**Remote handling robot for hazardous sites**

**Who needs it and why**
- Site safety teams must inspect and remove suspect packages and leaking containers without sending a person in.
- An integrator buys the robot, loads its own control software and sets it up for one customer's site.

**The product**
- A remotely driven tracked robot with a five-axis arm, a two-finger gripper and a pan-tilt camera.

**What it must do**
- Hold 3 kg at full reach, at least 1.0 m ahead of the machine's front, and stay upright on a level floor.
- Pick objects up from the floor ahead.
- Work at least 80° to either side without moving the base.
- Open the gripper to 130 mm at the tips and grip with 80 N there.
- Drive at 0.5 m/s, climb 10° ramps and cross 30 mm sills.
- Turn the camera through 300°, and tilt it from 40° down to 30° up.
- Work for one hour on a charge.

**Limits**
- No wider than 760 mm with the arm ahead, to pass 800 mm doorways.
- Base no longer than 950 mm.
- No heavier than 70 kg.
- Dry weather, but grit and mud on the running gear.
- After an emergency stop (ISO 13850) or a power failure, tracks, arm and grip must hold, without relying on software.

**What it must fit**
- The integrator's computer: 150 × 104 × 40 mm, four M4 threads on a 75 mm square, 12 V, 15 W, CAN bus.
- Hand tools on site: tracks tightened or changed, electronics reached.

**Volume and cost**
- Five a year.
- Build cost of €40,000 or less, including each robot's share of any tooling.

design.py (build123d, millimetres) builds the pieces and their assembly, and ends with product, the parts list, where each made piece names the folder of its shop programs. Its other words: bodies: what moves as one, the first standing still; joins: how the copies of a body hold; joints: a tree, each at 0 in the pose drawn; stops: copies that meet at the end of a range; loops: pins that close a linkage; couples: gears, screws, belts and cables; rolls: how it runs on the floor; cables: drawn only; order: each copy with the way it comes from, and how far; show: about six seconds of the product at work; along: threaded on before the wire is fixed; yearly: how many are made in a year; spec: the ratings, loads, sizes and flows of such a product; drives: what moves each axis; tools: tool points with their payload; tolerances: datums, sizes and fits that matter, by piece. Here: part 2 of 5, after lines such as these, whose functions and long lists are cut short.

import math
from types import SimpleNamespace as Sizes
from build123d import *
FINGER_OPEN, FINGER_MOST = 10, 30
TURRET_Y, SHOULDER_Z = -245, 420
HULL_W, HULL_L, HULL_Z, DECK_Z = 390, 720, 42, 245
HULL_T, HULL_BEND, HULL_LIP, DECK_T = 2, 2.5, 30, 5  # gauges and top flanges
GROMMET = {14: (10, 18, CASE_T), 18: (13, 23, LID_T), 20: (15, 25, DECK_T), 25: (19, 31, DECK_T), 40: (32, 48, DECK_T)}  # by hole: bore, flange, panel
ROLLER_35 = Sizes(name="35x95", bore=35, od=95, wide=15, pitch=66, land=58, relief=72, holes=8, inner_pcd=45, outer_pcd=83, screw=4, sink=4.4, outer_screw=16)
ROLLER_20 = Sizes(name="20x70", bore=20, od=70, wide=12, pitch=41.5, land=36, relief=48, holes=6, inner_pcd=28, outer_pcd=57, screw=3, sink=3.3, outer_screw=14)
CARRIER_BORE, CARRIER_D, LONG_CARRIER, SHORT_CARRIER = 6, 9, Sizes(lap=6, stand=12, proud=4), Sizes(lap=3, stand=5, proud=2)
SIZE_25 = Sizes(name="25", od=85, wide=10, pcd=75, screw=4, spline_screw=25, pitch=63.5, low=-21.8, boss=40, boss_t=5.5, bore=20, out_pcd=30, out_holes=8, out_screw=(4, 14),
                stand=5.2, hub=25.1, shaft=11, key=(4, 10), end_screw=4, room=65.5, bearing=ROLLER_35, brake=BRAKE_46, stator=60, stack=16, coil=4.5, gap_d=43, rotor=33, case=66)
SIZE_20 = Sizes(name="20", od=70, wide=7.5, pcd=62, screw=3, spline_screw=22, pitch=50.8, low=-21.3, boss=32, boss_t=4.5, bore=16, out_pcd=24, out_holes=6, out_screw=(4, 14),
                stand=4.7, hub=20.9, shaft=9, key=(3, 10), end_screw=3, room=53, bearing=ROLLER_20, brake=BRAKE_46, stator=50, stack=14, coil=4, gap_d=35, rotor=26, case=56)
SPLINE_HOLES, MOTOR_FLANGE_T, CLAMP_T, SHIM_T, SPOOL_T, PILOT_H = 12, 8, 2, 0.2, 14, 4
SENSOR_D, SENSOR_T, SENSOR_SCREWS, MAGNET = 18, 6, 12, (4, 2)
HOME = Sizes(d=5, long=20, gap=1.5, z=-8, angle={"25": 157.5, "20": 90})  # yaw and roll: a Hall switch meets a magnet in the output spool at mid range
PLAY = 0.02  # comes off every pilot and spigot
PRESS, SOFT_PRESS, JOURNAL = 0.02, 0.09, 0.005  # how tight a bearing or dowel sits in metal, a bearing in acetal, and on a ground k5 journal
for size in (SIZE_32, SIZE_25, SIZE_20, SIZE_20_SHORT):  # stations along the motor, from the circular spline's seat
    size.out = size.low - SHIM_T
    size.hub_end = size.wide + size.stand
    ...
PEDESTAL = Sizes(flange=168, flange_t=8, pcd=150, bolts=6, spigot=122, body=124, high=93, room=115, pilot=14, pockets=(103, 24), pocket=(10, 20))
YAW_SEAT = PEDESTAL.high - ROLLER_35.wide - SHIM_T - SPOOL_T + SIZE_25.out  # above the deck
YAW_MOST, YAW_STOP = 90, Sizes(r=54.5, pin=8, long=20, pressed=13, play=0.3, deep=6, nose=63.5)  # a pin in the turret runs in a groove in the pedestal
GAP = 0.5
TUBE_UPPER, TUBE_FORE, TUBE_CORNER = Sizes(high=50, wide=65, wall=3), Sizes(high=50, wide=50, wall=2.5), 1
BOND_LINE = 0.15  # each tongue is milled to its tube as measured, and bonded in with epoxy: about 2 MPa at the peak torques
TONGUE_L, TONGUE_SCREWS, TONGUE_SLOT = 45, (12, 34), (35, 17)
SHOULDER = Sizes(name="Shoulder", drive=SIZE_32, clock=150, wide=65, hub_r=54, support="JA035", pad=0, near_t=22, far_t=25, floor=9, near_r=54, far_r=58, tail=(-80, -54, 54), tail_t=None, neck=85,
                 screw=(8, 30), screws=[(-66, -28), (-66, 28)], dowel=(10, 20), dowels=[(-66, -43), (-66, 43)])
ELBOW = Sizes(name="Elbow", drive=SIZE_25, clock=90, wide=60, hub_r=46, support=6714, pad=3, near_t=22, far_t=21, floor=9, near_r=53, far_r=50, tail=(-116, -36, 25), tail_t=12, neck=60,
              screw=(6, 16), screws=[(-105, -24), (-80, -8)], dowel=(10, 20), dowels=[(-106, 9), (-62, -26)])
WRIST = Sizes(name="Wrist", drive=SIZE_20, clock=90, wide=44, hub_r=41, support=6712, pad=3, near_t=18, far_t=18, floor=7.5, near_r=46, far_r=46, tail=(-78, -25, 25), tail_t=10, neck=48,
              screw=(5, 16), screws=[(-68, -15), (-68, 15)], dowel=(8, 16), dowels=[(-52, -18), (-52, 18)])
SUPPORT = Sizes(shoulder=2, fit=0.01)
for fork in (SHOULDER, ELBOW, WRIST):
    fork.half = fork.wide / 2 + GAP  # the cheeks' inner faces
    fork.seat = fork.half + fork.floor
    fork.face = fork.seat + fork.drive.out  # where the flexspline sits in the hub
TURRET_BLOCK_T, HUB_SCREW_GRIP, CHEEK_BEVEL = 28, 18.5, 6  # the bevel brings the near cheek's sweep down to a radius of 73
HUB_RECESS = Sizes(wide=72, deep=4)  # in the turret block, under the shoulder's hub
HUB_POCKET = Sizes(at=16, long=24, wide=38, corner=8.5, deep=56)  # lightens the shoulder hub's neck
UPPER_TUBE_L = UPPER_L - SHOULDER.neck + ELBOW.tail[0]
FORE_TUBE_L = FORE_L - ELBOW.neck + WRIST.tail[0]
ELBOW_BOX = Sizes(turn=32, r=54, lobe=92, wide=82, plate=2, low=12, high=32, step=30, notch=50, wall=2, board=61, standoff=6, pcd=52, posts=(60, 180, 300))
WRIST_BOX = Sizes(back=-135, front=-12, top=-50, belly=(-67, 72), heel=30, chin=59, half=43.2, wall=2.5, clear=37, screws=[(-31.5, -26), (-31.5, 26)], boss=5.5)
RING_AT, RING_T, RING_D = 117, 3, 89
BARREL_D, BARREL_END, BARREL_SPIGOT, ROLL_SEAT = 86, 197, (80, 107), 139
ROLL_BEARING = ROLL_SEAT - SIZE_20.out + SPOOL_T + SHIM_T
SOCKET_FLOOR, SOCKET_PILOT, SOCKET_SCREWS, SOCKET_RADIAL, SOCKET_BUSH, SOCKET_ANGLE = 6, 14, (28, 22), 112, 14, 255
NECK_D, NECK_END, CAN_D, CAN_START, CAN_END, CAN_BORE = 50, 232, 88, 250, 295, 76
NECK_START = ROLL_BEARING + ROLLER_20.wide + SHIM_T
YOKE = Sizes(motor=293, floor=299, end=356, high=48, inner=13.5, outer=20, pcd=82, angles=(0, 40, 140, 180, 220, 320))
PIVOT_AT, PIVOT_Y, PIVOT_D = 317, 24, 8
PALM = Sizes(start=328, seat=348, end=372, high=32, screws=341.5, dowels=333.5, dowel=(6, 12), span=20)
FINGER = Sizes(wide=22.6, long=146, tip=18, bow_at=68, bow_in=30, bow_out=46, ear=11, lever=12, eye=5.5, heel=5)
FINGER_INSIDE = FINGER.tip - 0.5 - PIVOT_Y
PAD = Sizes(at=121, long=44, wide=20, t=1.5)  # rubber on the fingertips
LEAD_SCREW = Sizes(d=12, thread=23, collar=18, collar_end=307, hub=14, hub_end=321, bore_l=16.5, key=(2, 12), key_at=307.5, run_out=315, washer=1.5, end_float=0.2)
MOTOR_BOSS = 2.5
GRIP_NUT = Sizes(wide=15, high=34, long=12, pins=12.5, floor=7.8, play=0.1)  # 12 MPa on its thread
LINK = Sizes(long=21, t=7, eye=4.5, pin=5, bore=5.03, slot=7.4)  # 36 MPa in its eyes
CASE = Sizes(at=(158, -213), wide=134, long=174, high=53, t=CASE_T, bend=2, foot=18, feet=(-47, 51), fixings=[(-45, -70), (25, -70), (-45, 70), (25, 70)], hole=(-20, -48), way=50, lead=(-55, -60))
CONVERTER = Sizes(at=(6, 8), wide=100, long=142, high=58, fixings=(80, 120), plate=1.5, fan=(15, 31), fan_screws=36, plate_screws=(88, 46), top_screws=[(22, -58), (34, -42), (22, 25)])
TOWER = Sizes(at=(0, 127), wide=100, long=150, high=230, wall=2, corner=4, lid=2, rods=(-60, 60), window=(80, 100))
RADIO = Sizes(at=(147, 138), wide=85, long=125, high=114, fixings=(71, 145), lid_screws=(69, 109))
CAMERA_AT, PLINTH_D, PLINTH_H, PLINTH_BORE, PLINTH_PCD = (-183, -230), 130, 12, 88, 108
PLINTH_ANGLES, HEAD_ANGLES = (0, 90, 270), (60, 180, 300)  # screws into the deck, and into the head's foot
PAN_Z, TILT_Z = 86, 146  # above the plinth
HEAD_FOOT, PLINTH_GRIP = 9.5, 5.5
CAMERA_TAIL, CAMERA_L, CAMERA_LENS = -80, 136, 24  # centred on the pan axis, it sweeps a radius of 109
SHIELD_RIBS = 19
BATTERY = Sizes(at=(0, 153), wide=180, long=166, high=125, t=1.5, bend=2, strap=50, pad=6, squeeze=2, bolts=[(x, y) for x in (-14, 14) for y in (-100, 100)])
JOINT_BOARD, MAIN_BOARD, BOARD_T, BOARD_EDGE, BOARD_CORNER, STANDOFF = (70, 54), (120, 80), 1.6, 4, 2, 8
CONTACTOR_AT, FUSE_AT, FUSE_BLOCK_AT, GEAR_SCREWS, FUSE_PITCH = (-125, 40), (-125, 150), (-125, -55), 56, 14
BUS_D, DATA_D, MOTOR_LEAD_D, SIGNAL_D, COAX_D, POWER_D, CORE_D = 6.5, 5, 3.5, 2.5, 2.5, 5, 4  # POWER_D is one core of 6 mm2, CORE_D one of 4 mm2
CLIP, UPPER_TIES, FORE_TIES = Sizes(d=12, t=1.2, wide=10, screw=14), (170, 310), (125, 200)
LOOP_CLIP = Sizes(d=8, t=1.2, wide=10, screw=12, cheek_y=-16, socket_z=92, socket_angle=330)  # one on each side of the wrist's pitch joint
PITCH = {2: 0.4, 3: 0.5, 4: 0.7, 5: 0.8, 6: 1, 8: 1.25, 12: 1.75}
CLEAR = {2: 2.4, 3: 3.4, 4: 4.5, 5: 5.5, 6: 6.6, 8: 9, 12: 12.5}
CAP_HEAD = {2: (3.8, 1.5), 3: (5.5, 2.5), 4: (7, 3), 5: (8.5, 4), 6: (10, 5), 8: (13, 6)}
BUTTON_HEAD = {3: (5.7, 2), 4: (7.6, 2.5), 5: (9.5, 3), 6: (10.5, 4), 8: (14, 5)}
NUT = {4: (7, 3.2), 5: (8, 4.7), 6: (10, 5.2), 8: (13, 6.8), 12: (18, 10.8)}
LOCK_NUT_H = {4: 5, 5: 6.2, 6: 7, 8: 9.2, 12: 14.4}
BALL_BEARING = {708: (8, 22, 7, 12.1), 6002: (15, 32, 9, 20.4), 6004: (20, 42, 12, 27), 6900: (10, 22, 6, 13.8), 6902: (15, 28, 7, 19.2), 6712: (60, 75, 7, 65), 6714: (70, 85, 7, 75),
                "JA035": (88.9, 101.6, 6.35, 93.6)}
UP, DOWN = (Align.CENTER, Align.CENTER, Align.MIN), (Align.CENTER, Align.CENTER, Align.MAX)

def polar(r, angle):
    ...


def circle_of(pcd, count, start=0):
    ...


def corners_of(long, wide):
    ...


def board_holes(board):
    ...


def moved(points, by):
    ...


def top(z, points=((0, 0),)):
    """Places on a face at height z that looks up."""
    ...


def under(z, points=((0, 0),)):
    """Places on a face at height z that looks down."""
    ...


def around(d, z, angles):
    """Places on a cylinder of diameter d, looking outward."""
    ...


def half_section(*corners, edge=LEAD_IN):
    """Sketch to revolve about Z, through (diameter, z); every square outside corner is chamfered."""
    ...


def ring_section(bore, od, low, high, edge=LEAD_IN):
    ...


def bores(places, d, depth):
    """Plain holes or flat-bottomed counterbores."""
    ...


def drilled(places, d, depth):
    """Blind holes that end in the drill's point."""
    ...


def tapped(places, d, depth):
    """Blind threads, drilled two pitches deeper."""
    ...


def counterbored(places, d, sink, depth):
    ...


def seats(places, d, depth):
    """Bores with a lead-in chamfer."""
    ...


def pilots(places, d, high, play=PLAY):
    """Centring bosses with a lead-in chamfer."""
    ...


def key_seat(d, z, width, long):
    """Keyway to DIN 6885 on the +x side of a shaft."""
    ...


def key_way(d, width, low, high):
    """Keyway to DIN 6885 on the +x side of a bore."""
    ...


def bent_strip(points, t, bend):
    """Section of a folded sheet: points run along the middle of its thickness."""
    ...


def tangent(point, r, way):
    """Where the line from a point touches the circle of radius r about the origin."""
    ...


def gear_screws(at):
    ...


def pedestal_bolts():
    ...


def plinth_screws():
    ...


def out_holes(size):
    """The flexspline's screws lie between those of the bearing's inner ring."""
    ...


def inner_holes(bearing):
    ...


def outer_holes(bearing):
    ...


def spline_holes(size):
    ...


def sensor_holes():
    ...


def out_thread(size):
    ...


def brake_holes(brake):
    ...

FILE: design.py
def make_magnet_carrier(carrier):
    """Keeps the diametral magnet clear of the steel shaft, whose end is z = 0."""
    with BuildPart() as cap:
        revolve(ring_section(0, CARRIER_D, -carrier.lap, carrier.stand, 0.3), Axis.Z)
        bores(under(-carrier.lap), CARRIER_BORE, carrier.lap)
        bores(top(carrier.stand), MAGNET[0] + 0.1, MAGNET[1])
    return cap.part


def make_stator(size):
    inner, outer, low, high = size.gap_d + 2.6, size.stator - 4, -size.coil, size.stack + size.coil
    with BuildPart() as stator:
        revolve(half_section((size.gap_d, 0), (inner, 0), (inner, low), (outer, low), (outer, 0), (size.stator, 0), (size.stator, size.stack), (outer, size.stack), (outer, high), (inner, high),
                             (inner, size.stack), (size.gap_d, size.stack)), Axis.Z)
        for z in (low, high):
            with Locations((0, 0, z)):
                with PolarLocations((inner + outer) / 4, 18):
                    Box((outer - inner) / 2 + 2, 1, 1.5 * size.coil, mode=Mode.SUBTRACT)  # between the coils
    return stator.part


def make_rotor(size):
    with BuildPart() as rotor:
        revolve(ring_section(size.rotor, size.gap_d - 1.2, -2, size.stack + 2, 0.3), Axis.Z)
        with PolarLocations(size.gap_d / 2 - 0.6, 20):
            Box(4, 0.5, 3 * size.stack, mode=Mode.SUBTRACT)  # between the magnets
    return rotor.part


def make_brake(brake):
    """Flange, armature and coil body, with the room for the friction disc."""
    room, way = brake.pcd - 6, brake.hub + 1
    with BuildPart() as body:
        revolve(half_section((way, 0), (brake.od, 0), (brake.od, 2), (brake.od - 1, 2), (brake.od - 1, 9), (brake.od, 9), (brake.od, brake.long), (way, brake.long), (way, 6.1), (room, 6.1), (room, 2), (way, 2), edge=0.3), Axis.Z)
        bores(top(brake.long, brake_holes(brake)), 3.2, brake.long)
    return body.part


def make_brake_disc(brake):
    with BuildPart() as disc:
        revolve(half_section((brake.bore, 2), (brake.pcd - 7, 2), (brake.pcd - 7, 6), (brake.hub, 6), (brake.hub, brake.disc), (brake.bore, brake.disc), edge=0.3), Axis.Z)
        key_way(brake.bore, 2, 2, brake.disc)
    return disc.part


def make_angle_sensor():
    """Its back is z = 0; it reads a magnet on the axis."""
    with BuildPart() as sensor:
        revolve(ring_section(0, SENSOR_D, 0, SENSOR_T), Axis.Z)
        bores(under(0, sensor_holes()), 2, 5)
    return sensor.part


def spool_d(size):
    return size.bearing.inner_pcd + 13


def home_place(size, d):
    """Where the home switch's axis crosses the diameter d, from the spool's face."""
    return around(d, HOME.z, [HOME.angle[size.name]])[0]


def make_output_spool(size):
    """Joins flexspline and bearing where the next link continues along the axis; its face under the friction shim is z = 0."""
    bearing = size.bearing
    d, pilot, boss = spool_d(size), bearing.bore - PLAY, size.bore - PLAY
    with BuildPart() as spool:
        revolve(half_section((0, -SPOOL_T - PILOT_H), (pilot, -SPOOL_T - PILOT_H), (pilot, -SPOOL_T), (min(d - 1, bearing.land), -SPOOL_T), (d, -SPOOL_T + 2), (d, 0), (boss, 0), (boss, PILOT_H), (0, PILOT_H)), Axis.Z)
        counterbored(top(0, inner_holes(bearing)), bearing.screw, bearing.screw + 0.5, SPOOL_T)
        tapped(top(0, out_holes(size)), size.out_screw[0], out_thread(size))
        drilled([home_place(size, d)], MAGNET[0] + 0.1, MAGNET[1] + 0.2)
    return spool.part


# ================================================================ Turret and forks
def yaw_groove():
    """Its ends meet the pin at the ends of the yaw's range."""
    s = YAW_STOP
    half = YAW_MOST - math.degrees(s.play / s.r)
    with BuildSketch(Plane.XY.offset(PEDESTAL.high)) as groove:
        SlotArc(Edge.make_circle(s.r, start_angle=270 - half, end_angle=270 + half), s.pin + 2 * s.play)
    return groove.sketch


def make_pedestal():
    p, size, bearing = PEDESTAL, SIZE_25, ROLLER_35
    seat = p.high - bearing.wide
    with BuildPart() as pedestal:
        revolve(half_section((p.room, -DECK_T), (p.spigot, -DECK_T), (p.spigot, 0), (p.flange, 0), (p.flange, p.flange_t), (p.body, p.flange_t), (p.body, p.high), (bearing.od, p.high), (bearing.od, seat),
                             (bearing.relief, seat), (bearing.relief, seat - 12), (p.room - 3, seat - 12), (p.room - 3, YAW_SEAT + 12), (size.room, YAW_SEAT + 12), (size.room, YAW_SEAT),
                             (size.od, YAW_SEAT), (size.od, YAW_SEAT - p.pilot), (p.room, YAW_SEAT - p.pilot), edge=1), Axis.Z)  # the seat centres both spline and motor
        bores(top(p.flange_t, pedestal_bolts()), CLEAR[8], p.flange_t)
        tapped(top(seat, outer_holes(bearing)), bearing.screw, 8)
        tapped(under(YAW_SEAT, spline_holes(size)), size.screw, 9)
        drilled(under(YAW_SEAT - p.pilot, circle_of(*p.pockets)), *p.pocket)  # lightening holes
        bores([Rot(0, 0, -90) * under(YAW_SEAT - size.out)[0] * home_place(size, p.body)], HOME.d + 0.1, p.body / 2)
        extrude(yaw_groove(), amount=-YAW_STOP.deep, mode=Mode.SUBTRACT)
    return pedestal.part


def cheek_fixings(fork):
    """Threads in both sides of the block between a fork's cheeks. Its dowel holes are reamed right through, so that both cheeks stand on the same two axes."""
    tapped(top(fork.half, fork.screws) + under(-fork.half, fork.screws), fork.screw[0], 2 * fork.screw[0] + 4)
    bores(top(fork.half, fork.dowels), fork.dowel[0] - PRESS, 2 * fork.half)


def on_turret(x, points=((0, 0),), way=1):
    """Places on the turret block's top (1) or underside (-1); the fork's x is up."""
    return [Pos(x, 0, 0) * Rot(0, 90 * way, 0) * Pos(*p) for p in points]


def make_turret_block():
    low, y0, y1 = SHOULDER.tail
    high, bearing = low + TURRET_BLOCK_T, ROLLER_35
    with BuildPart() as block:
        with BuildSketch(Plane.YZ.offset(low)):
            Circle(YAW_STOP.nose)
            with Locations((y0, 0)):
                Rectangle(3 * y1, 2 * SHOULDER.half, align=(Align.MIN, Align.CENTER), mode=Mode.INTERSECT)
        extrude(amount=TURRET_BLOCK_T)
        with Locations((high, 0, 0)):
            Box(2 * HUB_RECESS.deep, HUB_RECESS.wide, 2 * SHOULDER.half, mode=Mode.SUBTRACT)
        drilled([STOP_PIN], YAW_STOP.pin - PRESS, YAW_STOP.pressed + 1)
        with Locations(*on_turret(low, way=-1)):
            Cylinder(bearing.land / 2, TURRET_LAND, align=UP)
        pilots(on_turret(low - TURRET_LAND, way=-1), bearing.bore, PILOT_H)
        counterbored(on_turret(high, inner_holes(bearing)), bearing.screw, TURRET_BLOCK_T + TURRET_LAND - 9.5, TURRET_BLOCK_T + TURRET_LAND)
        cheek_fixings(SHOULDER)
        bores(on_turret(high), 24, TURRET_BLOCK_T + TURRET_LAND + PILOT_H)
        tapped([TURRET_CLIP * Pos(CLIP.screw, 0, 0)], 4, 9)
    return block.part


STOP_PIN = on_turret(SHOULDER.tail[0], [(0, YAW_STOP.r)], -1)[0]
TURRET_CLIP = Location(Plane((SHOULDER.tail[0] + TURRET_BLOCK_T - CLIP.wide / 2, SHOULDER.tail[1], CLIP.screw), x_dir=(0, 0, -1), z_dir=(0, -1, 0)))
TURRET_LAND = SHOULDER_Z + SHOULDER.tail[0] - DECK_Z - PEDESTAL.high - SHIM_T


def cheek_blank(fork, r, t, square=False):
    """A cheek whose inner face is z = 0 and whose outer face is z = t, with its screw holes, and dowel holes that are reamed in one set-up with its seat."""
    x, y0, y1 = fork.tail
    with BuildSketch() as outline:
        if square:
            with Locations((x, 0)):
                Rectangle(r - x, y1 - y0, align=(Align.MIN, Align.CENTER))
            fillet(outline.vertices().group_by(Axis.X)[-1], 12)
        else:
            Circle(r)
            Polygon(tangent((x, y1), r, -1), (x, y1), (x, y0), tangent((x, y0), r, 1), align=None)
    with BuildPart() as cheek:
        extrude(outline.sketch, amount=fork.tail_t or t)
        if square:
            chamfer(cheek.edges().group_by(Axis.Z)[-1].sort_by(Axis.X)[1:], CHEEK_BEVEL)
            drilled(under(0, fork.dowels), fork.dowel[0], fork.dowel[1] / 2 + 1)
        else:
            Cylinder(r, t, align=UP)
            bores(under(0, fork.dowels), fork.dowel[0], t)
        counterbored(top(fork.tail_t or t, fork.screws), fork.screw[0], fork.screw[0] + 0.5, t)
    return cheek.part


def elbow_posts():
    return [polar(ELBOW_BOX.pcd / 2, a) for a in ELBOW_BOX.posts]


def make_near_cheek(fork):
    """Holds the output bearing and the link's angle sensor; its inner face is z = 0, its outside is at -z."""
    bearing, t = fork.drive.bearing, fork.near_t
    with BuildPart() as cheek:
        add(mirror(cheek_blank(fork, fork.near_r, t, square=fork is SHOULDER), Plane.XY, mode=Mode.PRIVATE))
        seats(top(0), bearing.od, bearing.wide)
        bores(top(0), bearing.relief, bearing.wide + 1)
        bores(top(0, outer_holes(bearing)), bearing.screw, t)
        bores(top(0, sensor_holes()), CLEAR[2], t)
        bores(top(0), 4.5, t)  # sensor lead
        if fork is SHOULDER:
            bores(top(0, [(fork.tail[0] + 15, 0)]), 22, t - 4)  # lightening pocket
        if fork is ELBOW:
            bores(top(0, [polar(ELBOW_BOX.pcd / 2, 180 + ELBOW_BOX.turn - a) for a in ELBOW_BOX.posts]), 3, t)
        if fork is WRIST:
            tapped(under(-t, WRIST_BOX.screws), 3, 7)
            bores([CHEEK_CLIP * Pos(LOOP_CLIP.screw, 0, 0)], 4, t - bearing.wide)
    return cheek.part


CHEEK_CLIP = Location(Plane((0, LOOP_CLIP.cheek_y, -WRIST.near_t), x_dir=(0, -1, 0), z_dir=(0, 0, -1)))


def spigot_length(fork):
    """From the far cheek's inner face to the far side of its support bearing."""
    return fork.pad + GAP + BALL_BEARING[fork.support][2]


def support_seat(fork):
    """Diameter and depth of the hub's bore for that bearing, whose outer ring turns and is pressed in."""
    return BALL_BEARING[fork.support][1] - PRESS, spigot_length(fork) - GAP


def make_far_cheek(fork):
    """Holds the circular spline and the motor; its inner face is z = 0."""
    size, t = fork.drive, fork.far_t
    with BuildPart() as cheek:
        add(cheek_blank(fork, fork.far_r, t))
        seats(top(t), size.od, t - fork.floor)
        bore, od = BALL_BEARING[fork.support][:2]
        pilots(under(0), bore, spigot_length(fork), SUPPORT.fit)
        if fork.pad:
            Cylinder(od / 2 - GAP, fork.pad, align=DOWN)  # closes the spline's threads
            tapped(top(fork.floor, spline_holes(size)), size.screw, size.spline_screw - size.wide - MOTOR_FLANGE_T + 2 * PITCH[size.screw])
        else:
            bores(top(t, spline_holes(size)), size.screw, t)
        Hole(size.room / 2)
        if fork is WRIST:
            tapped(top(t, WRIST_BOX.screws), 3, 7)
    return cheek.part


def tongue(tube, start, way):
    """The end of a hub or block that enters a tube at x = start."""
    high, wide = (v - 2 * (tube.wall + BOND_LINE) for v in (tube.high, tube.wide))
    with BuildPart(mode=Mode.PRIVATE) as end:
        with Locations((start + way * TONGUE_L / 2, 0)):
            Box(TONGUE_L, high, wide)
        chamfer(end.edges().filter_by(Axis.X), 1)  # clears the tube's corners
        chamfer(end.edges().group_by(Axis.X)[-1 if way > 0 else 0], 1)
    add(end.part)
    return high, wide


def side_screws(start, way, wide):
    """Two screws in each side of a tube's end, on a diagonal."""
    points = [(start + way * x, y) for x, y in zip(TONGUE_SCREWS, (-12, 12))]
    return top(wide / 2, points) + under(-wide / 2, points)


def side_tongue(tube, start, way):
    """A tongue with threads in its sides and two lightening holes between them."""
    high, wide = tongue(tube, start, way)
    tapped(side_screws(start, way, wide), 5, 10)
    bores(top(wide / 2, [(start + way * x, y) for x, y in ((12.5, 9), (33, -9))]), 20, wide)


def face_screws(start, high):
    """Four screws each in the top and the underside of the upper arm's root."""
    return [Pos(start + x, k * high / 2, z) * Rot(-90 * k, 0, 0) for k in (-1, 1) for x in TONGUE_SCREWS for z in (-17, 17)]


def socket_screws():
    return corners_of(*SOCKET_SCREWS)


def make_hub(fork):
    """Root of the next link, which runs along +x; z is the joint's axis."""
    size, bearing, half = fork.drive, fork.drive.bearing, fork.wide / 2
    with BuildPart() as hub:
        with BuildSketch() as outline:
            Circle(fork.hub_r)
            Rectangle(fork.neck, 40 if fork is WRIST else TUBE_UPPER.high, align=(Align.MIN, Align.CENTER))
            fillet(outline.vertices().group_by(Axis.X)[-2], 10)
        extrude(amount=half, both=True)
        if fork is SHOULDER:
            high, wide = tongue(TUBE_UPPER, fork.neck, 1)
            tapped(face_screws(fork.neck, high), 5, 9)
            with BuildSketch():
                with Locations((fork.neck + TONGUE_L / 2, 0)):
                    SlotOverall(*TONGUE_SLOT)
            extrude(amount=half, both=True, mode=Mode.SUBTRACT)
            with BuildSketch(Plane.XY.offset(half)):
                with Locations((fork.neck - HUB_POCKET.at, 0)):
                    RectangleRounded(HUB_POCKET.long, HUB_POCKET.wide, HUB_POCKET.corner)
            extrude(amount=-HUB_POCKET.deep, mode=Mode.SUBTRACT)
        elif fork is ELBOW:
            side_tongue(TUBE_FORE, fork.neck, 1)
        else:
            end = Pos(fork.neck, 0, 0) * Rot(0, 90, 0)
            tapped([end * Pos(*p) for p in socket_screws()], 4, 8)
            seats([end], SOCKET_PILOT, PILOT_H)
        # far side: the support bearing's seat, room for the flexspline's cup, its pilot and screws
        seats(top(half), *support_seat(fork))
        bores(top(half), BALL_BEARING[fork.support][1] - 2 * SUPPORT.shoulder, half - fork.face)
        pilots(top(fork.face), size.bore, PILOT_H)
        drilled(top(fork.face + PILOT_H), size.bore - 6, fork.face + half - PILOT_H)  # lightening hole
        tapped(top(fork.face, out_holes(size)), size.out_screw[0], out_thread(size))
        counterbored(top(fork.face, inner_holes(bearing)), bearing.screw, fork.face + fork.half - HUB_SCREW_GRIP, fork.wide)
        # near side: land and pilot for the bearing's inner ring, the magnet's pocket, a lightening groove
        revolve(ring_section(bearing.land, 2 * fork.hub_r - 9, -half, fork.face - 9, 0), Axis.Z, mode=Mode.SUBTRACT)
        with Locations(*under(-half)):
            Cylinder(bearing.land / 2, GAP, align=UP)
        bores(top(0, inner_holes(bearing)), CLEAR[bearing.screw], fork.wide)
        pilots(under(-fork.half), bearing.bore, magnet_depth(fork))
        bores(under(-fork.half - magnet_depth(fork)), MAGNET[0] + 0.1, MAGNET[1])
    return hub.part


def magnet_depth(fork):
    return fork.drive.bearing.wide - SENSOR_T


def make_elbow_block():
    """Its inner face slopes away, so that the forearm folds to 25 degrees."""
    x, y0, y1 = ELBOW.tail
    with BuildPart() as block:
        with BuildSketch():
            Polygon((x, y0), (-52, y0), (-52, -5), (x, y1), align=None)
        extrude(amount=ELBOW.half, both=True)
        side_tongue(TUBE_UPPER, x, -1)
        bores(top(ELBOW.half, [(-85, -24)]), 18, 2 * ELBOW.half)
        cheek_fixings(ELBOW)
        tapped([ELBOW_CLIP * Pos(CLIP.screw, 0, 0)], 4, 9)
    return block.part


ELBOW_CLIP = Location(Plane((-94, ELBOW.tail[1], 0), x_dir=(-1, 0, 0), z_dir=(0, -1, 0)))


def make_wrist_block():
    x, y0, y1 = WRIST.tail
    with BuildPart() as block:
        with Locations((x, 0, 0)):
            Box(-x - WRIST.hub_r - 3, y1 - y0, 2 * WRIST.half, align=(Align.MIN, Align.CENTER, Align.CENTER))
        side_tongue(TUBE_FORE, x, -1)
        bores(top(WRIST.half, [(-59, 0)]), 16, 2 * WRIST.half)  # lightening hole
        cheek_fixings(WRIST)
    return block.part


def make_tube(tube, long, screws):
    with BuildPart() as part:
        with BuildSketch(Plane.YZ):
            RectangleRounded(tube.high, tube.wide, TUBE_CORNER)
            Rectangle(tube.high - 2 * tube.wall, tube.wide - 2 * tube.wall, mode=Mode.SUBTRACT)
        extrude(amount=long)
        bores(screws, CLEAR[5], tube.wall)
    return part.part


UPPER_SCREWS = face_screws(0, TUBE_UPPER.high) + side_screws(UPPER_TUBE_L, -1, TUBE_UPPER.wide)
FORE_SCREWS = side_screws(0, 1, TUBE_FORE.wide) + side_screws(FORE_TUBE_L, -1, TUBE_FORE.wide)


def make_upper_arm_tube():
    return make_tube(TUBE_UPPER, UPPER_TUBE_L, UPPER_SCREWS)


def make_forearm_tube():
    return make_tube(TUBE_FORE, FORE_TUBE_L, FORE_SCREWS)


def keyhole(inset):
    """Outline of the elbow cover: a disc on the axis with a lobe along +x for the joint board."""
    b = ELBOW_BOX
    with BuildSketch() as outline:
        Circle(b.r - inset)
        Rectangle(b.lobe - inset, b.wide - 2 * inset, align=(Align.MIN, Align.CENTER))
        fillet(outline.vertices().group_by(Axis.X)[-1], 7 - inset)
    return outline.sketch


def elbow_standoffs():
    return moved([(y, x) for x, y in board_holes(JOINT_BOARD)], (ELBOW_BOX.board, 0))


def make_elbow_plate():
    with BuildPart() as plate:
        extrude(keyhole(0), amount=ELBOW_BOX.plate)
        bores(top(ELBOW_BOX.plate), 24, ELBOW_BOX.plate)
        bores(top(ELBOW_BOX.plate, elbow_posts()), CLEAR[3], ELBOW_BOX.plate)
        bores(top(ELBOW_BOX.plate, elbow_standoffs()), 4.2, ELBOW_BOX.plate)  # for M3 clinch standoffs
    return plate.part


def make_elbow_cover():
    """A flat disc over the sensor's lead, and a box that leaves 7 mm over the board's mated plugs for their cores to turn."""
    b = ELBOW_BOX
    with BuildPart() as cover:
        for inset, mode in ((0, Mode.ADD), (b.wall, Mode.SUBTRACT)):
            extrude(keyhole(inset), amount=b.low - inset, mode=mode)
            with BuildSketch():
                with Locations(((b.step + b.lobe) / 2, 0)):
                    RectangleRounded(b.lobe - b.step - 2 * inset, b.wide - 2 * inset, 7 - inset)
            extrude(amount=b.high - inset, mode=mode)
            if mode is Mode.ADD:
                chamfer(cover.edges().group_by(Axis.Z)[-1], 1.5)
        with Locations(*top(0, elbow_posts())):
            Cylinder(4.5, b.low - b.wall, align=UP)
        bores(top(b.low, elbow_posts()), 6.8, 3)
        with Locations(*top(b.low - 3, elbow_posts())):
            CounterSinkHole(1.8, 3.4, depth=b.low, counter_sink_angle=90)
        with Locations((b.lobe, 0, 0)):
            Box(4 * b.wall, b.notch, b.high - b.wall, align=UP, mode=Mode.SUBTRACT)  # cable notch
    return cover.part


def wrist_boards():
    """Two joint boards lie across the top of the wrist cover, one on its near side."""
    b = WRIST_BOX
    return [Location(Plane((x, b.top - b.boss, 0), x_dir=(0, 0, 1), z_dir=(0, -1, 0))) for x in (-104, -46)] + [Location(Plane((-90, -16, -b.half - b.boss), x_dir=(1, 0, 0), z_dir=(0, 0, -1)))]


def make_wrist_cover():
    b = WRIST_BOX
    side = [(b.back, b.top), (b.front, b.top), (b.front, b.chin), b.belly, (b.back, b.heel)]
    with BuildPart() as cover:
        with BuildSketch():
            Polygon(*side, align=None)
        extrude(amount=b.half, both=True)
        fillet(cover.edges().filter_by(Axis.Z).group_by(Axis.Y)[-1], 12)
        offset(amount=-b.wall, openings=cover.faces().sort_by(Axis.X)[-1])
        with Locations((b.back, 0, 0)):
            Box(4 * b.wall, TUBE_FORE.high + 1, TUBE_FORE.wide + 1, mode=Mode.SUBTRACT)
        Cylinder(b.clear, 3 * b.half, mode=Mode.SUBTRACT)
        bores(top(b.half, b.screws), 3.6, 2 * b.half)
        bosses = [board * Pos(*p) for board in wrist_boards() for p in board_holes(JOINT_BOARD)]
        with Locations(*bosses):
            Cone(8, 3, b.boss, align=DOWN)
        bores(bosses, 2.4, b.boss + b.wall)
    return cover.part


# ================================================================ Roll joint and gripper; z runs along the hand, y is down
def make_roll_socket():
    """Carries the roll barrel and hides its motor."""
    low, floor, bore = WRIST.neck, WRIST.neck + SOCKET_FLOOR, BARREL_SPIGOT[0]
    with BuildPart() as socket:
        revolve(half_section((0, low - PILOT_H + 0.5), (SOCKET_PILOT - PLAY, low - PILOT_H + 0.5), (SOCKET_PILOT - PLAY, low), (62, low), (BARREL_D - 1, 86), (BARREL_D - 1, RING_AT), (bore, RING_AT),
                             (bore, 87), (60, floor), (0, floor)), Axis.Z)
        counterbored(top(floor, socket_screws()), 4, 2.5, SOCKET_FLOOR)
        bores(around(BARREL_D - 1, SOCKET_RADIAL, range(0, 360, 60)), CLEAR[4], 3.5)
        bores([SOCKET_WAY], SOCKET_BUSH, 4)
        bores([SOCKET_CLIP * Pos(LOOP_CLIP.screw, 0, 0)], 4, 3.5)
    return socket.part


SOCKET_WAY = around(BARREL_D - 1, 94, [SOCKET_ANGLE])[0]  # for the motor's and the sensor's lead
SOCKET_CLIP = around(BARREL_D - 1, LOOP_CLIP.socket_z, [LOOP_CLIP.socket_angle])[0] * Rot(0, 0, 90) * Pos(-LOOP_CLIP.screw, 0, 0)


def make_wrist_ring():
    with BuildPart() as ring:
        revolve(ring_section(BARREL_SPIGOT[0] + 0.1, RING_D, 0, RING_T), Axis.Z)
    return ring.part


def make_roll_barrel():
    size, bearing, (spigot, start), face = SIZE_20, ROLLER_20, BARREL_SPIGOT, RING_AT + RING_T
    with BuildPart() as barrel:
        revolve(half_section((size.od, start), (spigot - PLAY, start), (spigot - PLAY, face), (BARREL_D, face), (BARREL_D, BARREL_END - 3), (BARREL_D - 6, BARREL_END), (72, BARREL_END), (72, BARREL_END - 9),
                             (bearing.od, BARREL_END - 9), (bearing.od, ROLL_BEARING), (bearing.relief, ROLL_BEARING), (bearing.relief, ROLL_BEARING - 10), (BARREL_D - 8, ROLL_BEARING - 10), (BARREL_D - 8, ROLL_SEAT + 11),
                             (size.room, ROLL_SEAT + 11), (size.room, ROLL_SEAT), (size.od, ROLL_SEAT)), Axis.Z)
        tapped(under(ROLL_SEAT, spline_holes(size)), size.screw, 8)
        tapped(top(ROLL_BEARING, outer_holes(bearing)), bearing.screw, 7)
        bores(around(spigot, SOCKET_RADIAL, range(0, 360, 60)), 4, 5.5)
        bores([under(ROLL_SEAT - size.out)[0] * home_place(size, BARREL_D)], HOME.d + 0.1, BARREL_D / 2)
    return barrel.part


def yoke_screws():
    return [polar(YOKE.pcd / 2, a) for a in YOKE.angles]


NECK_SOCKET = around(NECK_D, BARREL_END + 10, [270])[0]
MOTOR_SOCKET = under(YOKE.motor, [(28, 0)])[0]  # inside the can, beside the motor


def make_hand_body():
    """Neck and can in one: it turns on the roll bearing and holds the gripper's motor."""
    low, pilot, bore = NECK_START, ROLLER_20.bore - PLAY, NECK_D - 8
    with BuildPart() as body:
        revolve(half_section((0, low - PILOT_H), (pilot, low - PILOT_H), (pilot, low), (ROLLER_20.land, low), (NECK_D, low + 3), (NECK_D, NECK_END), (CAN_D - 12, CAN_START - 10), (CAN_D, CAN_START),
                             (CAN_D, CAN_END), (CAN_BORE, CAN_END), (CAN_BORE, CAN_START + 1), (bore, NECK_END + 4), (bore, low + 5), (0, low + 5)), Axis.Z)
        bores(top(low + 5, inner_holes(ROLLER_20)), CLEAR[3], 5)
        tapped(top(CAN_END, yoke_screws()), 3, 8)
        bores([NECK_SOCKET], 6, 5)
    return body.part


def palm_holes(x, z):
    return [Pos(k * x, y, z) * Rot(0, 90 * k, 0) for k in (1, -1) for y in (-PALM.span / 2, PALM.span / 2)]


def make_gripper_yoke():
    y = YOKE
    with BuildPart() as yoke:
        with Locations((0, 0, CAN_END)):
            Cylinder(CAN_D / 2, y.floor - CAN_END, align=UP)
        pilots(under(CAN_END), CAN_BORE, CAN_END - y.motor)
        for x in (y.inner, -y.outer):
            with BuildSketch(Plane.YZ.offset(x)):
                Polygon((-y.high, y.floor), (y.high, y.floor), (y.high, y.end - 20), (y.high - 16, y.end), (16 - y.high, y.end), (-y.high, y.end - 20), align=None)
            extrude(amount=y.outer - y.inner)
        bores(under(y.motor), 22, MOTOR_BOSS + 0.3)  # centres the motor, clear of the web that carries the thrust washer
        bores(top(y.floor), CLEAR[8], 6)
        bores(top(y.floor, circle_of(28, 4, 45) + yoke_screws()), CLEAR[3], 6)
        bores([Pos(y.outer, k * PIVOT_Y, PIVOT_AT) * Rot(0, 90, 0) for k in (-1, 1)], 12, 2 * y.outer)  # for the bushes
        bores(palm_holes(y.outer, PALM.screws), CLEAR[5], y.outer - y.inner)
        bores(palm_holes(y.outer, PALM.dowels), PALM.dowel[0] - PRESS, y.outer - y.inner)
        bores([MOTOR_SOCKET], 6, 4.5)
    return yoke.part


def make_palm():
    with BuildPart() as palm:
        with BuildSketch(Plane.YZ) as outline:
            with Locations((0, PALM.start)):
                Rectangle(PALM.high, PALM.end - PALM.start, align=(Align.CENTER, Align.MIN))
            fillet(outline.vertices().group_by(Axis.Y)[-1], 3)
        extrude(amount=YOKE.inner - PLAY, both=True)
        with Locations((0, 0, PALM.seat)):
            Box(GRIP_NUT.wide + 2 * GRIP_NUT.play, PALM.high, PALM.seat - PALM.start, align=DOWN, mode=Mode.SUBTRACT)  # the nut slides between two legs
        bores(palm_holes(YOKE.inner, PALM.screws), 5, YOKE.inner)
        bores(palm_holes(YOKE.inner, PALM.dowels), PALM.dowel[0], YOKE.inner)
        bores(under(PALM.start), 22, PALM.seat - PALM.start + 7)
        bores(under(PALM.seat), 17, 9)
    return palm.part


def lever_pin(opening=0):
    """From a finger's pivot; its lever stands square to the link at half its travel."""
    return polar(FINGER.lever, opening - 90 - FINGER_MOST / 2)

def link_slant(opening):
    return math.degrees(math.asin((GRIP_NUT.pins - PIVOT_Y - lever_pin(opening)[1]) / LINK.long))


def nut_at(opening):
    return PIVOT_AT + lever_pin(opening)[0] + polar(LINK.long, link_slant(opening))[0]


def make_finger():
    """Drawn shut: the pivot is the origin, the tip points along +x and its pad's face lies on the hand's middle."""
    f, pad, floor = FINGER, -PIVOT_Y, YOKE.floor - PIVOT_AT
    inside, eye = FINGER_INSIDE, Vector(lever_pin())
    heel = [Vector(x, y).rotate(Axis.Z, -FINGER_MOST) for x, y in ((0, f.ear), (floor, f.ear), (floor, f.heel))]  # it meets the yoke's floor when the finger is open
    root = Vector(f.ear, inside)
    with BuildPart() as finger:
        with BuildSketch() as outline:
            with Locations((f.bow_at, pad)):
                Circle(f.bow_out)
                Rectangle(f.long - f.bow_at, f.tip, align=Align.MIN)
                with Locations((0, PAD.t)):
                    Rectangle(2 * f.long, 2 * f.bow_out, align=(Align.CENTER, Align.MAX), mode=Mode.SUBTRACT)
                Rectangle(f.bow_at, f.tip - 0.5, align=(Align.MAX, Align.MIN), mode=Mode.SUBTRACT)
            Polygon((0, inside), (f.bow_at, inside), (f.bow_at, f.ear), (0, f.ear), align=None)
            Polygon(*heel, *(eye + Vector(tangent(tuple(at - eye)[:2], f.eye, way)) for at, way in ((heel[-1], 1), (root, -1))), root, align=None)
            with Locations(eye):
                Circle(f.eye)  # the lever
            with Locations((f.bow_at, pad)):
                Circle(f.bow_in, mode=Mode.SUBTRACT)
            fillet([v for v in outline.vertices() if 1 < v.X < f.ear + 1 and v.Y > inside - 1 or f.ear < v.X < f.bow_at and v.Y > 0 or f.bow_at < v.X < f.long - 1 and v.Y > pad + f.tip / 2], 7.5)
            fillet(outline.vertices().group_by(Axis.X)[-1], 2)
        extrude(amount=f.wide / 2, both=True)
        with Locations((0, inside, 0)):
            Box(3 * f.ear, 2 * f.lever, LINK.slot, align=(Align.CENTER, Align.MAX, Align.CENTER), mode=Mode.SUBTRACT)  # the link lies in this fork
        bores(top(f.wide / 2), PIVOT_D - PRESS, f.wide)
        bores(top(f.wide / 2, [lever_pin()]), LINK.pin - PRESS, f.wide)
    return finger.part


def make_pad(long, wide, t):
    with BuildPart() as pad:
        Box(long, wide, t, align=UP)
    return pad.part


def make_finger_link():
    with BuildPart() as link:
        with BuildSketch():
            with Locations((LINK.long / 2, 0)):
                SlotCenterToCenter(LINK.long, 2 * LINK.eye)
            with Locations((0, 0), (LINK.long, 0)):
                Circle(LINK.bore / 2, mode=Mode.SUBTRACT)  # runs on standard dowels
        extrude(amount=LINK.t / 2, both=True)
    return link.part


def nut_pins(x):
    return [Pos(x, k * GRIP_NUT.pins, 0) * Rot(0, 90, 0) for k in (1, -1)]


def make_grip_nut():
    n = GRIP_NUT
    with BuildPart() as nut:
        Box(n.wide, n.high, n.long)
        with PolarLocations(n.floor, 2, 90):
            Box(n.high, LINK.slot, n.long, align=(Align.MIN, Align.CENTER, Align.CENTER), mode=Mode.SUBTRACT)  # a fork for each link
        bores(top(n.long / 2), LEAD_SCREW.d, n.long)
        bores(nut_pins(n.wide / 2), LINK.pin - PRESS, n.wide)
    return nut.part


SCREW_START = YOKE.floor + LEAD_SCREW.washer + LEAD_SCREW.end_float


def make_lead_screw():
    s, end = LEAD_SCREW, PALM.seat + 7
    with BuildPart() as screw:
        revolve(half_section((0, SCREW_START), (s.collar, SCREW_START), (s.collar, s.collar_end), (s.hub, s.collar_end), (s.hub, s.hub_end), (s.d, s.hub_end),
                             (s.d, PALM.seat - 0.7), (s.d - 1.4, PALM.seat), (8 + JOURNAL, PALM.seat), (8 + JOURNAL, end), (0, end), edge=0.3), Axis.Z)
        drilled(under(SCREW_START), 8, s.bore_l)
        bores(around(s.hub, s.run_out, [0]), 4, s.hub / 2)  # the keyway runs out into this hole
        key_way(8, s.key[0], SCREW_START, s.run_out)
    return screw.part


def make_grip_motor():
    """Planetary gear motor 36 mm; its front face is z = 0."""
    with BuildPart() as motor:
        revolve(half_section((8.2, -7), (8.2, MOTOR_BOSS), (22 - PLAY, MOTOR_BOSS), (22 - PLAY, 0), (36, 0), (36, -39.5), (35.8, -39.5), (35.8, -96.5), (11, -96.5), (11, -98.5), (0, -98.5), (0, -7), edge=0.4), Axis.Z)
        bores(top(0, circle_of(28, 4, 45)), 3, 7)
        with Locations((0, 12, -97), (0, -12, -97)):
            Box(3, 0.5, 5)  # terminals
    return motor.part


def make_grip_motor_shaft():
    with BuildPart() as shaft:
        revolve(ring_section(0, 8 - PLAY, -7, 22, 0.4), Axis.Z)
        key_seat(8, LEAD_SCREW.key_at - YOKE.motor, *LEAD_SCREW.key)
    return shaft.part


# ================================================================ Deck equipment
def case_base_fold():
    x, low = (CASE.wide - CASE.t) / 2, CASE.t / 2
    return [(-x, CASE.high - CASE.t - 0.3), (-x, low), (x, low), (x, CASE.high - CASE.t - 0.3)]


def case_cover_fold():
    y, low, high = (CASE.long - CASE.t) / 2, 1.5 * CASE.t, CASE.high - CASE.t / 2
    end = CASE.long / 2 + CASE.foot
    return [(-end, low), (-y, low), (-y, high), (y, high), (y, low), (end, low)]


def case_feet():
    return [(x, k * (CASE.long + CASE.foot) / 2) for x in CASE.feet for k in (-1, 1)]


def make_case_base():
    inner = CASE.long - 2 * (CASE.t + CASE.bend)
    with BuildPart() as base:
        extrude(Plane.XZ * bent_strip(case_base_fold(), CASE.t, CASE.bend), amount=inner / 2, both=True)
        Box(CASE.wide - 4 * (CASE.t + CASE.bend), CASE.long + 2 * CASE.foot, CASE.t, align=UP)
        bores(top(CASE.t, CASE.fixings + case_feet()), CLEAR[4], CASE.t)
        bores(top(CASE.t, [CASE.hole]), CASE.way, CASE.t)
    return base.part


def make_case_cover():
    with BuildPart() as cover:
        extrude(Plane.YZ * bent_strip(case_cover_fold(), CASE.t, CASE.bend), amount=CASE.wide / 2, both=True)
        bores(top(2 * CASE.t, case_feet()), CLEAR[4], CASE.t)
        bores(top(CASE.high, moved(corners_of(*CONVERTER.fixings), CONVERTER.at)), CLEAR[4], CASE.t)
        bores(top(CASE.high, [CASE.lead]), 14, CASE.t)  # for a grommet
    return cover.part


def make_track_controller():
    """Two-channel motor controller with cooling fins, on a flat plate."""
    (x0, y0), (x1, y1) = CASE.fixings[0], CASE.fixings[-1]
    with BuildPart() as unit:
        with Locations(((x0 + x1) / 2, 0, 0)):
            Box(x1 - x0 + 12, y1 - y0 + 12, 3, align=UP)
            with Locations((0, 16, 3)):
                Box(70, 90, 14, align=UP)
                with GridLocations(8, 0, 9, 1):
                    Box(2, 70, 28, align=UP)
        bores(top(3, CASE.fixings), CLEAR[4], 3)
        bores(top(3, [CASE.hole]), CASE.way, 3)
    return unit.part


def screw_heads(places):
    """Cross-recessed pan heads of a bought unit's own screws."""
    with Locations(*places):
        Cone(2.8, 2.2, 1.8, align=UP)
        with Locations((0, 0, 1.8), Pos(0, 0, 1.8) * Rot(0, 0, 90)):
            Box(3, 0.7, 2, mode=Mode.SUBTRACT)


def on_converter(x, z):
    return Pos(x, -CONVERTER.long / 2, z) * Rot(90, 0, 0)


def make_converter():
    c = CONVERTER
    with BuildPart() as unit:
        with BuildSketch(Plane.XZ):
            with Locations((0, c.high / 2)):
                RectangleRounded(c.wide, c.high, 6)
            with Locations(*[(k * c.wide / 2, z) for k in (-1, 1) for z in (14, 22, 30)]):
                Rectangle(5, 4, mode=Mode.SUBTRACT)  # cooling ribs
        extrude(amount=c.long / 2, both=True)
        for end in (Plane.XZ, Plane.XZ.rotated((0, 0, 180))):  # end plates, each behind a seam
            with BuildSketch(end.offset(c.long / 2 - c.plate)) as plate:
                with Locations((0, c.high / 2)):
                    RectangleRounded(c.wide, c.high, 6)
            extrude(amount=c.plate)
            extrude(plate.sketch - offset(plate.sketch, -0.8, mode=Mode.PRIVATE), amount=-0.6, mode=Mode.SUBTRACT)
        heads = moved(corners_of(*c.plate_screws), (0, c.high / 2)) + moved(corners_of(c.fan_screws, c.fan_screws), c.fan)
        screw_heads([on_converter(*at) for at in heads] + top(c.high, c.top_screws))
        bores([on_converter(*c.fan)], 41, 8)
        bores([on_converter(-29, z) for z in (41, 18)], 6, 8)
        bores(under(0, corners_of(*c.fixings)), 4, 8)
    return unit.part


def make_converter_fan():
    with BuildPart() as fan:
        revolve(half_section((0, 0), (41, 0), (41, 6.5), (39, 6.5), (39, 2), (0, 2), edge=0), Axis.Z)
        with PolarLocations(16.5, 7):
            Box(6, 1.5, 5, align=UP)  # blades
    return fan.part


def make_converter_guard():
    with BuildPart() as guard:
        Cylinder(13, 6, align=UP)
        with Locations((0, 0, 4.5)):
            with PolarLocations(16, 4, 45):
                Box(8, 2.5, 1.5, align=UP)
    return guard.part


def make_binding_post():
    with BuildPart() as post:
        revolve(half_section((0, -8), (6, -8), (6, 0), (17, 0), (17, 5), (14, 5), (14, 20), (4, 20), (4, 10), (0, 10)), Axis.Z)
    return post.part


def make_computer_case():
    with BuildPart() as case:
        with BuildSketch():
            RectangleRounded(TOWER.wide, TOWER.long, TOWER.corner)
            RectangleRounded(TOWER.wide - 2 * TOWER.wall, TOWER.long - 2 * TOWER.wall, TOWER.corner - TOWER.wall, mode=Mode.SUBTRACT)
        extrude(amount=TOWER.high)
        bores(computer_screws(), CLEAR[4], TOWER.wall)
        bores([Pos(0, TOWER.long / 2, z) * Rot(-90, 0, 0) for z in (40, 70, 160, 190)], 12, TOWER.wall)  # vents and leads
    return case.part


def computer_screws():
    return [Pos(-TOWER.wide / 2, y, 120 + z) * Rot(0, -90, 0) for y, z in corners_of(75, 75)]  # VESA 75


def make_computer_lid():
    with BuildPart() as lid:
        with BuildSketch():
            RectangleRounded(TOWER.wide, TOWER.long, TOWER.corner)
        extrude(amount=TOWER.lid)
        bores(top(TOWER.lid, [(0, y) for y in TOWER.rods]), CLEAR[4], TOWER.lid)
    return lid.part


def make_computer():
    """Fanless computer with its radio modem; its back is z = 0."""
    with BuildPart() as unit:
        Box(150, 104, 30, align=DOWN)
        with Locations((0, 0, -30)):
            with GridLocations(0, 9, 1, 11):
                Box(140, 2.5, 10, align=DOWN)
        bores(top(0, corners_of(75, 75)), 4, 8)
    return unit.part


def make_video_transmitter():
    r = RADIO
    with BuildPart() as unit:
        with BuildSketch():
            RectangleRounded(r.wide, r.long, 6)
        extrude(amount=r.high)
        fillet(unit.edges().group_by(Axis.Z)[-1], 3)
        with BuildSketch(Plane.XY.offset(r.high - 24)):
            RectangleRounded(r.wide, r.long, 6)
            RectangleRounded(r.wide - 2, r.long - 2, 5, mode=Mode.SUBTRACT)
        extrude(amount=1.5, mode=Mode.SUBTRACT)  # the lid's seam
        bores(top(r.high, corners_of(*r.lid_screws)), 8, 3)
        screw_heads(top(r.high - 3, corners_of(*r.lid_screws)))
        Box(r.fixings[0] + 14, r.fixings[1] + 14, 3, align=UP)
        bores(top(3, corners_of(*r.fixings)), CLEAR[4], 3)
        bores([RADIO_PLUG], 16, 8)
        bores([AERIAL_PLUG], 8, 6)
    return unit.part


RADIO_PLUG, AERIAL_PLUG = (Pos(x, -RADIO.long / 2, z) * Rot(90, 0, 0) for x, z in ((14, 28), (33, 46)))


def make_radio_plug():
    with BuildPart() as plug:
        revolve(half_section((0, -8), (16, -8), (16, 0), (28, 0), (28, 16), (20, 26), (0, 26), edge=1), Axis.Z)
    return plug.part


def make_aerial_plug():
    """Right-angle coaxial plug; its lead leaves toward -y."""
    with BuildPart() as plug:
        revolve(half_section((0, -5), (8, -5), (8, 0), (11, 0), (11, 12), (0, 12)), Axis.Z)
        with Locations(Pos(0, 0, 7) * Rot(90, 0, 0)):
            Cylinder(3.5, 22, align=UP)
    return plug.part


def head_screws(d):
    return around(d, -HEAD_FOOT / 2, HEAD_ANGLES)


def make_camera_plinth():
    with BuildPart() as plinth:
        revolve(ring_section(PLINTH_BORE, PLINTH_D, -PLINTH_H, 0, 1), Axis.Z)
        counterbored(top(0, plinth_screws()), 4, PLINTH_H - PLINTH_GRIP, PLINTH_H)
        bores(head_screws(PLINTH_D), CLEAR[4], 23)
    return plinth.part


def make_pan_base():
    with BuildPart() as base:
        revolve(half_section((0, -HEAD_FOOT), (PLINTH_BORE - 0.4, -HEAD_FOOT), (PLINTH_BORE - 0.4, 0), (164, 0), (164, 14), (156, 48), (144, 53), (126, 53), (126, 58), (132, 58), (132, PAN_Z - 1), (120, PAN_Z - 1), (120, PAN_Z + 8), (40, PAN_Z + 8), (40, PAN_Z), (0, PAN_Z), edge=1.5), Axis.Z)
        bores(head_screws(PLINTH_BORE), 4, 11)
    return base.part


def make_pan_table():
    with BuildPart() as table:
        revolve(half_section((0, PAN_Z), (39.8, PAN_Z), (39.8, PAN_Z + 9), (132, PAN_Z + 9), (132, PAN_Z + 28), (122, PAN_Z + 33), (0, PAN_Z + 34), edge=1.5), Axis.Z)
        with BuildSketch(Plane.XZ):
            Polygon((-20, PAN_Z + 30), (20, PAN_Z + 30), (11, TILT_Z), (-11, TILT_Z), align=None)
            with Locations((0, TILT_Z)):
                Circle(11)
        extrude(amount=20, both=True)
        bores([Pos(0, 20, TILT_Z) * Rot(-90, 0, 0)], 8.1, 40)
        with Locations(*around(132, PAN_Z + 24, [55])):
            Box(4, 22, 6, mode=Mode.SUBTRACT)  # a vent in the rim
    return table.part


def make_tilt_platform():
    """About its tilt axis y; the camera looks along +x."""
    with BuildPart() as platform:
        with Locations((-10, 0, 14)):
            Box(96, 60, 6, align=UP)
        for y in (-20.2, 24.2):
            with BuildSketch(Plane.XZ.offset(-y)):
                Polygon((-22, 14), (-9, 0), (9, 0), (22, 14), align=None)
                Circle(9)
            extrude(amount=4)
        Cylinder(4, 44, rotation=(90, 0, 0))
        bores(top(20, CAMERA_SCREWS), CLEAR[4], 6)
    return platform.part


CAMERA_SCREWS = [(-50, -15), (-50, 15)]


def make_camera():
    """Zoom camera in a ribbed housing; its underside is z = 0."""
    with BuildPart() as camera:
        with BuildSketch(Plane.YZ.offset(CAMERA_TAIL)):
            with Locations((0, 24)):
                RectangleRounded(62, 48, 8)
            with Locations(*[(k * 31, z) for k in (-1, 1) for z in (18, 30)]):
                Rectangle(3, 3, mode=Mode.SUBTRACT)
        extrude(amount=CAMERA_L)
        front = Pos(CAMERA_TAIL + CAMERA_L, 0, 27) * Rot(0, 90, 0)
        with Locations(front):
            Cylinder(17, CAMERA_LENS, align=UP)
        bores([front * Pos(0, 0, CAMERA_LENS)], 27, 4)
        bores(under(0, CAMERA_SCREWS), 4, 8)
    return camera.part


def make_sun_shield():
    with BuildPart() as shield:
        with BuildSketch(Plane.YZ.offset(CAMERA_TAIL + 32)):
            with Locations((0, 24)):
                RectangleRounded(67, 53, 10.5)
                RectangleRounded(62, 48, 8, mode=Mode.SUBTRACT)
            with Locations((0, 36)):
                Rectangle(70, 50, align=(Align.CENTER, Align.MAX), mode=Mode.SUBTRACT)
            with Locations((0, 50.5)):
                with GridLocations(SHIELD_RIBS, 0, 3, 1):
                    Circle(1.5)  # ribs along its top
        extrude(amount=126)
    return shield.part


# ================================================================ Electrics in the hull
def make_battery():
    with BuildPart() as battery:
        with BuildSketch():
            RectangleRounded(BATTERY.wide, BATTERY.long, 6)
        extrude(amount=BATTERY.high)
        with Locations(*top(BATTERY.high, [(-65, -60), (-65, 60)])):
            Cylinder(7, 8, align=UP)  # terminals
    return battery.part


def make_switchgear(wide, long, high, ways=1):
    """Contactor or fuse holder on a foot with two holes, with two studs on top for each way."""
    with BuildPart() as unit:
        with BuildSketch():
            RectangleRounded(wide, GEAR_SCREWS + 14, 4)
        extrude(amount=4)
        Box(wide, long, high, align=UP)
        with Locations((0, 0, high)):
            with GridLocations(FUSE_PITCH, long / 2, ways, 2):
                Cylinder(3, 10, align=UP)
        bores(top(4, gear_screws((0, 0))), CLEAR[5], 4)
    return unit.part


def make_panel_part(bush, *head):
    """A panel switch or socket: its head is outside (+z), its threaded bush and contacts inside."""
    with BuildPart() as unit:
        revolve(half_section((0, -45), (bush - 3, -45), (bush - 3, -14), (bush, -14), (bush, 0), *head, (0, head[-1][1])), Axis.Z)
    return unit.part


def make_antenna():
    """Whip on an N bulkhead socket, which bears on z = 0."""
    with BuildPart() as whip:
        revolve(half_section((0, -20), (8, -20), (8, -14), (16, -14), (16, 0), (21, 0), (21, 22), (13, 30), (9, 180), (0, 180)), Axis.Z)
    return whip.part


def make_board(board):
    with BuildPart() as pcb:
        with BuildSketch():
            RectangleRounded(*board, BOARD_CORNER)
            with Locations(*board_holes(board)):
                Circle(1.6, mode=Mode.SUBTRACT)
        extrude(amount=BOARD_T)
    return pcb.part


def make_joint_board():
    return make_board(JOINT_BOARD)


def make_main_board():
    return make_board(MAIN_BOARD)


def make_grommet(hole):
    bore, flange, t = GROMMET[hole]
    lip = hole + 2.5  # small enough to be pushed in from outside
    with BuildPart() as grommet:
        revolve(half_section((bore, -t - 2), (lip, -t - 2), (lip, -t), (hole, -t), (hole, 0), (flange, 0), (flange, 2), (bore, 2), edge=0.6), Axis.Z)
    return grommet.part


def make_cable_clip(c):
    """Nylon P-clip, drawn closed; the cables run along y."""
    with BuildPart() as clip:
        with BuildSketch(Plane.XZ):
            Rectangle(c.screw + 5, 2 * c.t, align=Align.MIN)
            with Locations((0, c.d / 2 + c.t)):
                Circle(c.d / 2 + c.t - 0.05)
                Circle(c.d / 2, mode=Mode.SUBTRACT)
        extrude(amount=c.wide / 2, both=True)
        bores(top(2 * c.t, [(c.screw, 0)]), 4.4, 2 * c.t)
    return clip.part


def make_cable_tie(tube):
    """Drawn round a link's tube and the bus cable on its far side."""
    y, z = tube.high / 2, tube.wide / 2
    with BuildSketch(Plane.YZ) as bundle:
        Polygon((-y, -z), (y, -z), (y, z), (1, z + BUS_D), (-1, z + BUS_D), (-y, z), align=None)
    with BuildPart() as tie:
        extrude(offset(bundle.sketch, 1, mode=Mode.PRIVATE), amount=1.8, both=True)
        with Locations((0, y - 4, z)):
            Box(6.2, 6.4, 5.6, align=UP)  # the ratchet head
        extrude(bundle.sketch, amount=4, both=True, mode=Mode.SUBTRACT)
    return tie.part


def make_loop_tie():
    """Drawn round the bundle, which runs along z."""
    with BuildPart() as tie:
        revolve(ring_section(LOOP_CLIP.d, LOOP_CLIP.d + 2, -1.25, 1.25, 0), Axis.Z)
        with Locations((LOOP_CLIP.d / 2 + 0.3, 0, 0)):
            Box(4, 4.6, 4.6, align=(Align.MIN, Align.CENTER, Align.CENTER))  # the ratchet head
    return tie.part


def make_neck_socket():
    with BuildPart() as socket:
        Cylinder(2.975, 4, align=DOWN)
        Box(12, 14, 12, align=UP)
        Hole(2.2)
        with Locations((0, 0, 12)):
            Box(9, 11, 8, align=DOWN, mode=Mode.SUBTRACT)
    return socket.part


def make_neck_plug():
    with BuildPart() as plug:
        with Locations((0, 0, 4)):
            Box(9, 11, 22, align=UP)
        with Locations((5, 0, 13)):
            Box(2, 4, 11, align=UP)  # latch
    return plug.part


# ================================================================ Standard parts
def hex_socket(z, across, depth):
    with BuildSketch(Plane.XY.offset(z)) as socket:
        RegularPolygon(across / 2, 6, major_radius=False)
    extrude(socket.sketch, amount=-depth, mode=Mode.SUBTRACT)


def hexagon(across, high):
    with BuildSketch() as outline:
        RegularPolygon(across / 2, 6, major_radius=False)
    extrude(outline.sketch, amount=high)


def shank(d, long):
    return (0, -long), (0.8 * d, -long), (d, 0.1 * d - long)


def make_cap_screw(d, long):
    head, key = CAP_HEAD[d]
    with BuildPart() as screw:
        revolve(half_section(*shank(d, long), (d, 0), (head, 0), (head, 0.9 * d), (head - 0.2 * d, d), (0, d), edge=0), Axis.Z)
        hex_socket(d, key, 0.55 * d)
    return screw.part


def make_button_screw(d, long):
    head, key = BUTTON_HEAD[d]
    with BuildPart() as screw:
        revolve(half_section(*shank(d, long), (d, 0), (head, 0), (head, 0.1 * d), (0.8 * head, 0.37 * d), (0.5 * head, 0.55 * d), (0, 0.55 * d), edge=0), Axis.Z)
        hex_socket(0.55 * d, key, 0.35 * d)
    return screw.part


def make_countersunk_screw(d, long):
    with BuildPart() as screw:
        revolve(half_section(*shank(d, long), (d, -0.62 * d), (2.24 * d, 0), (0, 0), edge=0), Axis.Z)
        hex_socket(0, 0.6 * d, 0.4 * d)
    return screw.part


def make_hex_bolt(d, long):
    with BuildPart() as bolt:
        revolve(half_section(*shank(d, long), (d, 0), (0, 0), edge=0), Axis.Z)
        hexagon(NUT[d][0], 0.66 * d)
    return bolt.part


def make_tapping_screw():
    with BuildPart() as screw:
        revolve(half_section((0, -9.5), (0.6, -9.5), (2.9, -7.2), (2.9, 0), (5.5, 0), (5.5, 1.4), (3.6, 2.4), (0, 2.4), edge=0), Axis.Z)
        with Locations((0, 0, 2.4), Pos(0, 0, 2.4) * Rot(0, 0, 90)):
            Box(3, 0.7, 2.4, mode=Mode.SUBTRACT)
    return screw.part


def make_nut(d, across=None, high=None):
    with BuildPart() as nut:
        hexagon(across or NUT[d][0], high or NUT[d][1])
        Hole(d / 2)
    return nut.part


def make_lock_nut(d):
    across, high = NUT[d]
    with BuildPart() as nut:
        hexagon(across, high)
        with Locations((0, 0, high)):
            Cone(0.47 * across, 0.4 * across, LOCK_NUT_H[d] - high, align=UP)
        Hole(d / 2)
    return nut.part


def make_ring(bore, od, high, low=0, edge=0):
    """Washers, rods, magnets and standoffs."""
    with BuildPart() as ring:
        revolve(ring_section(bore, od, low, high, edge), Axis.Z)
    return ring.part


def make_dowel(d, long):
    return make_ring(0, d, long, edge=0.1 * d)


def make_clinch_nut():
    with BuildPart() as nut:
        revolve(half_section((5, -0.9), (6.4, -0.9), (6.4, 0), (8.7, 0), (8.7, 2), (5, 2), edge=0), Axis.Z)
    return nut.part
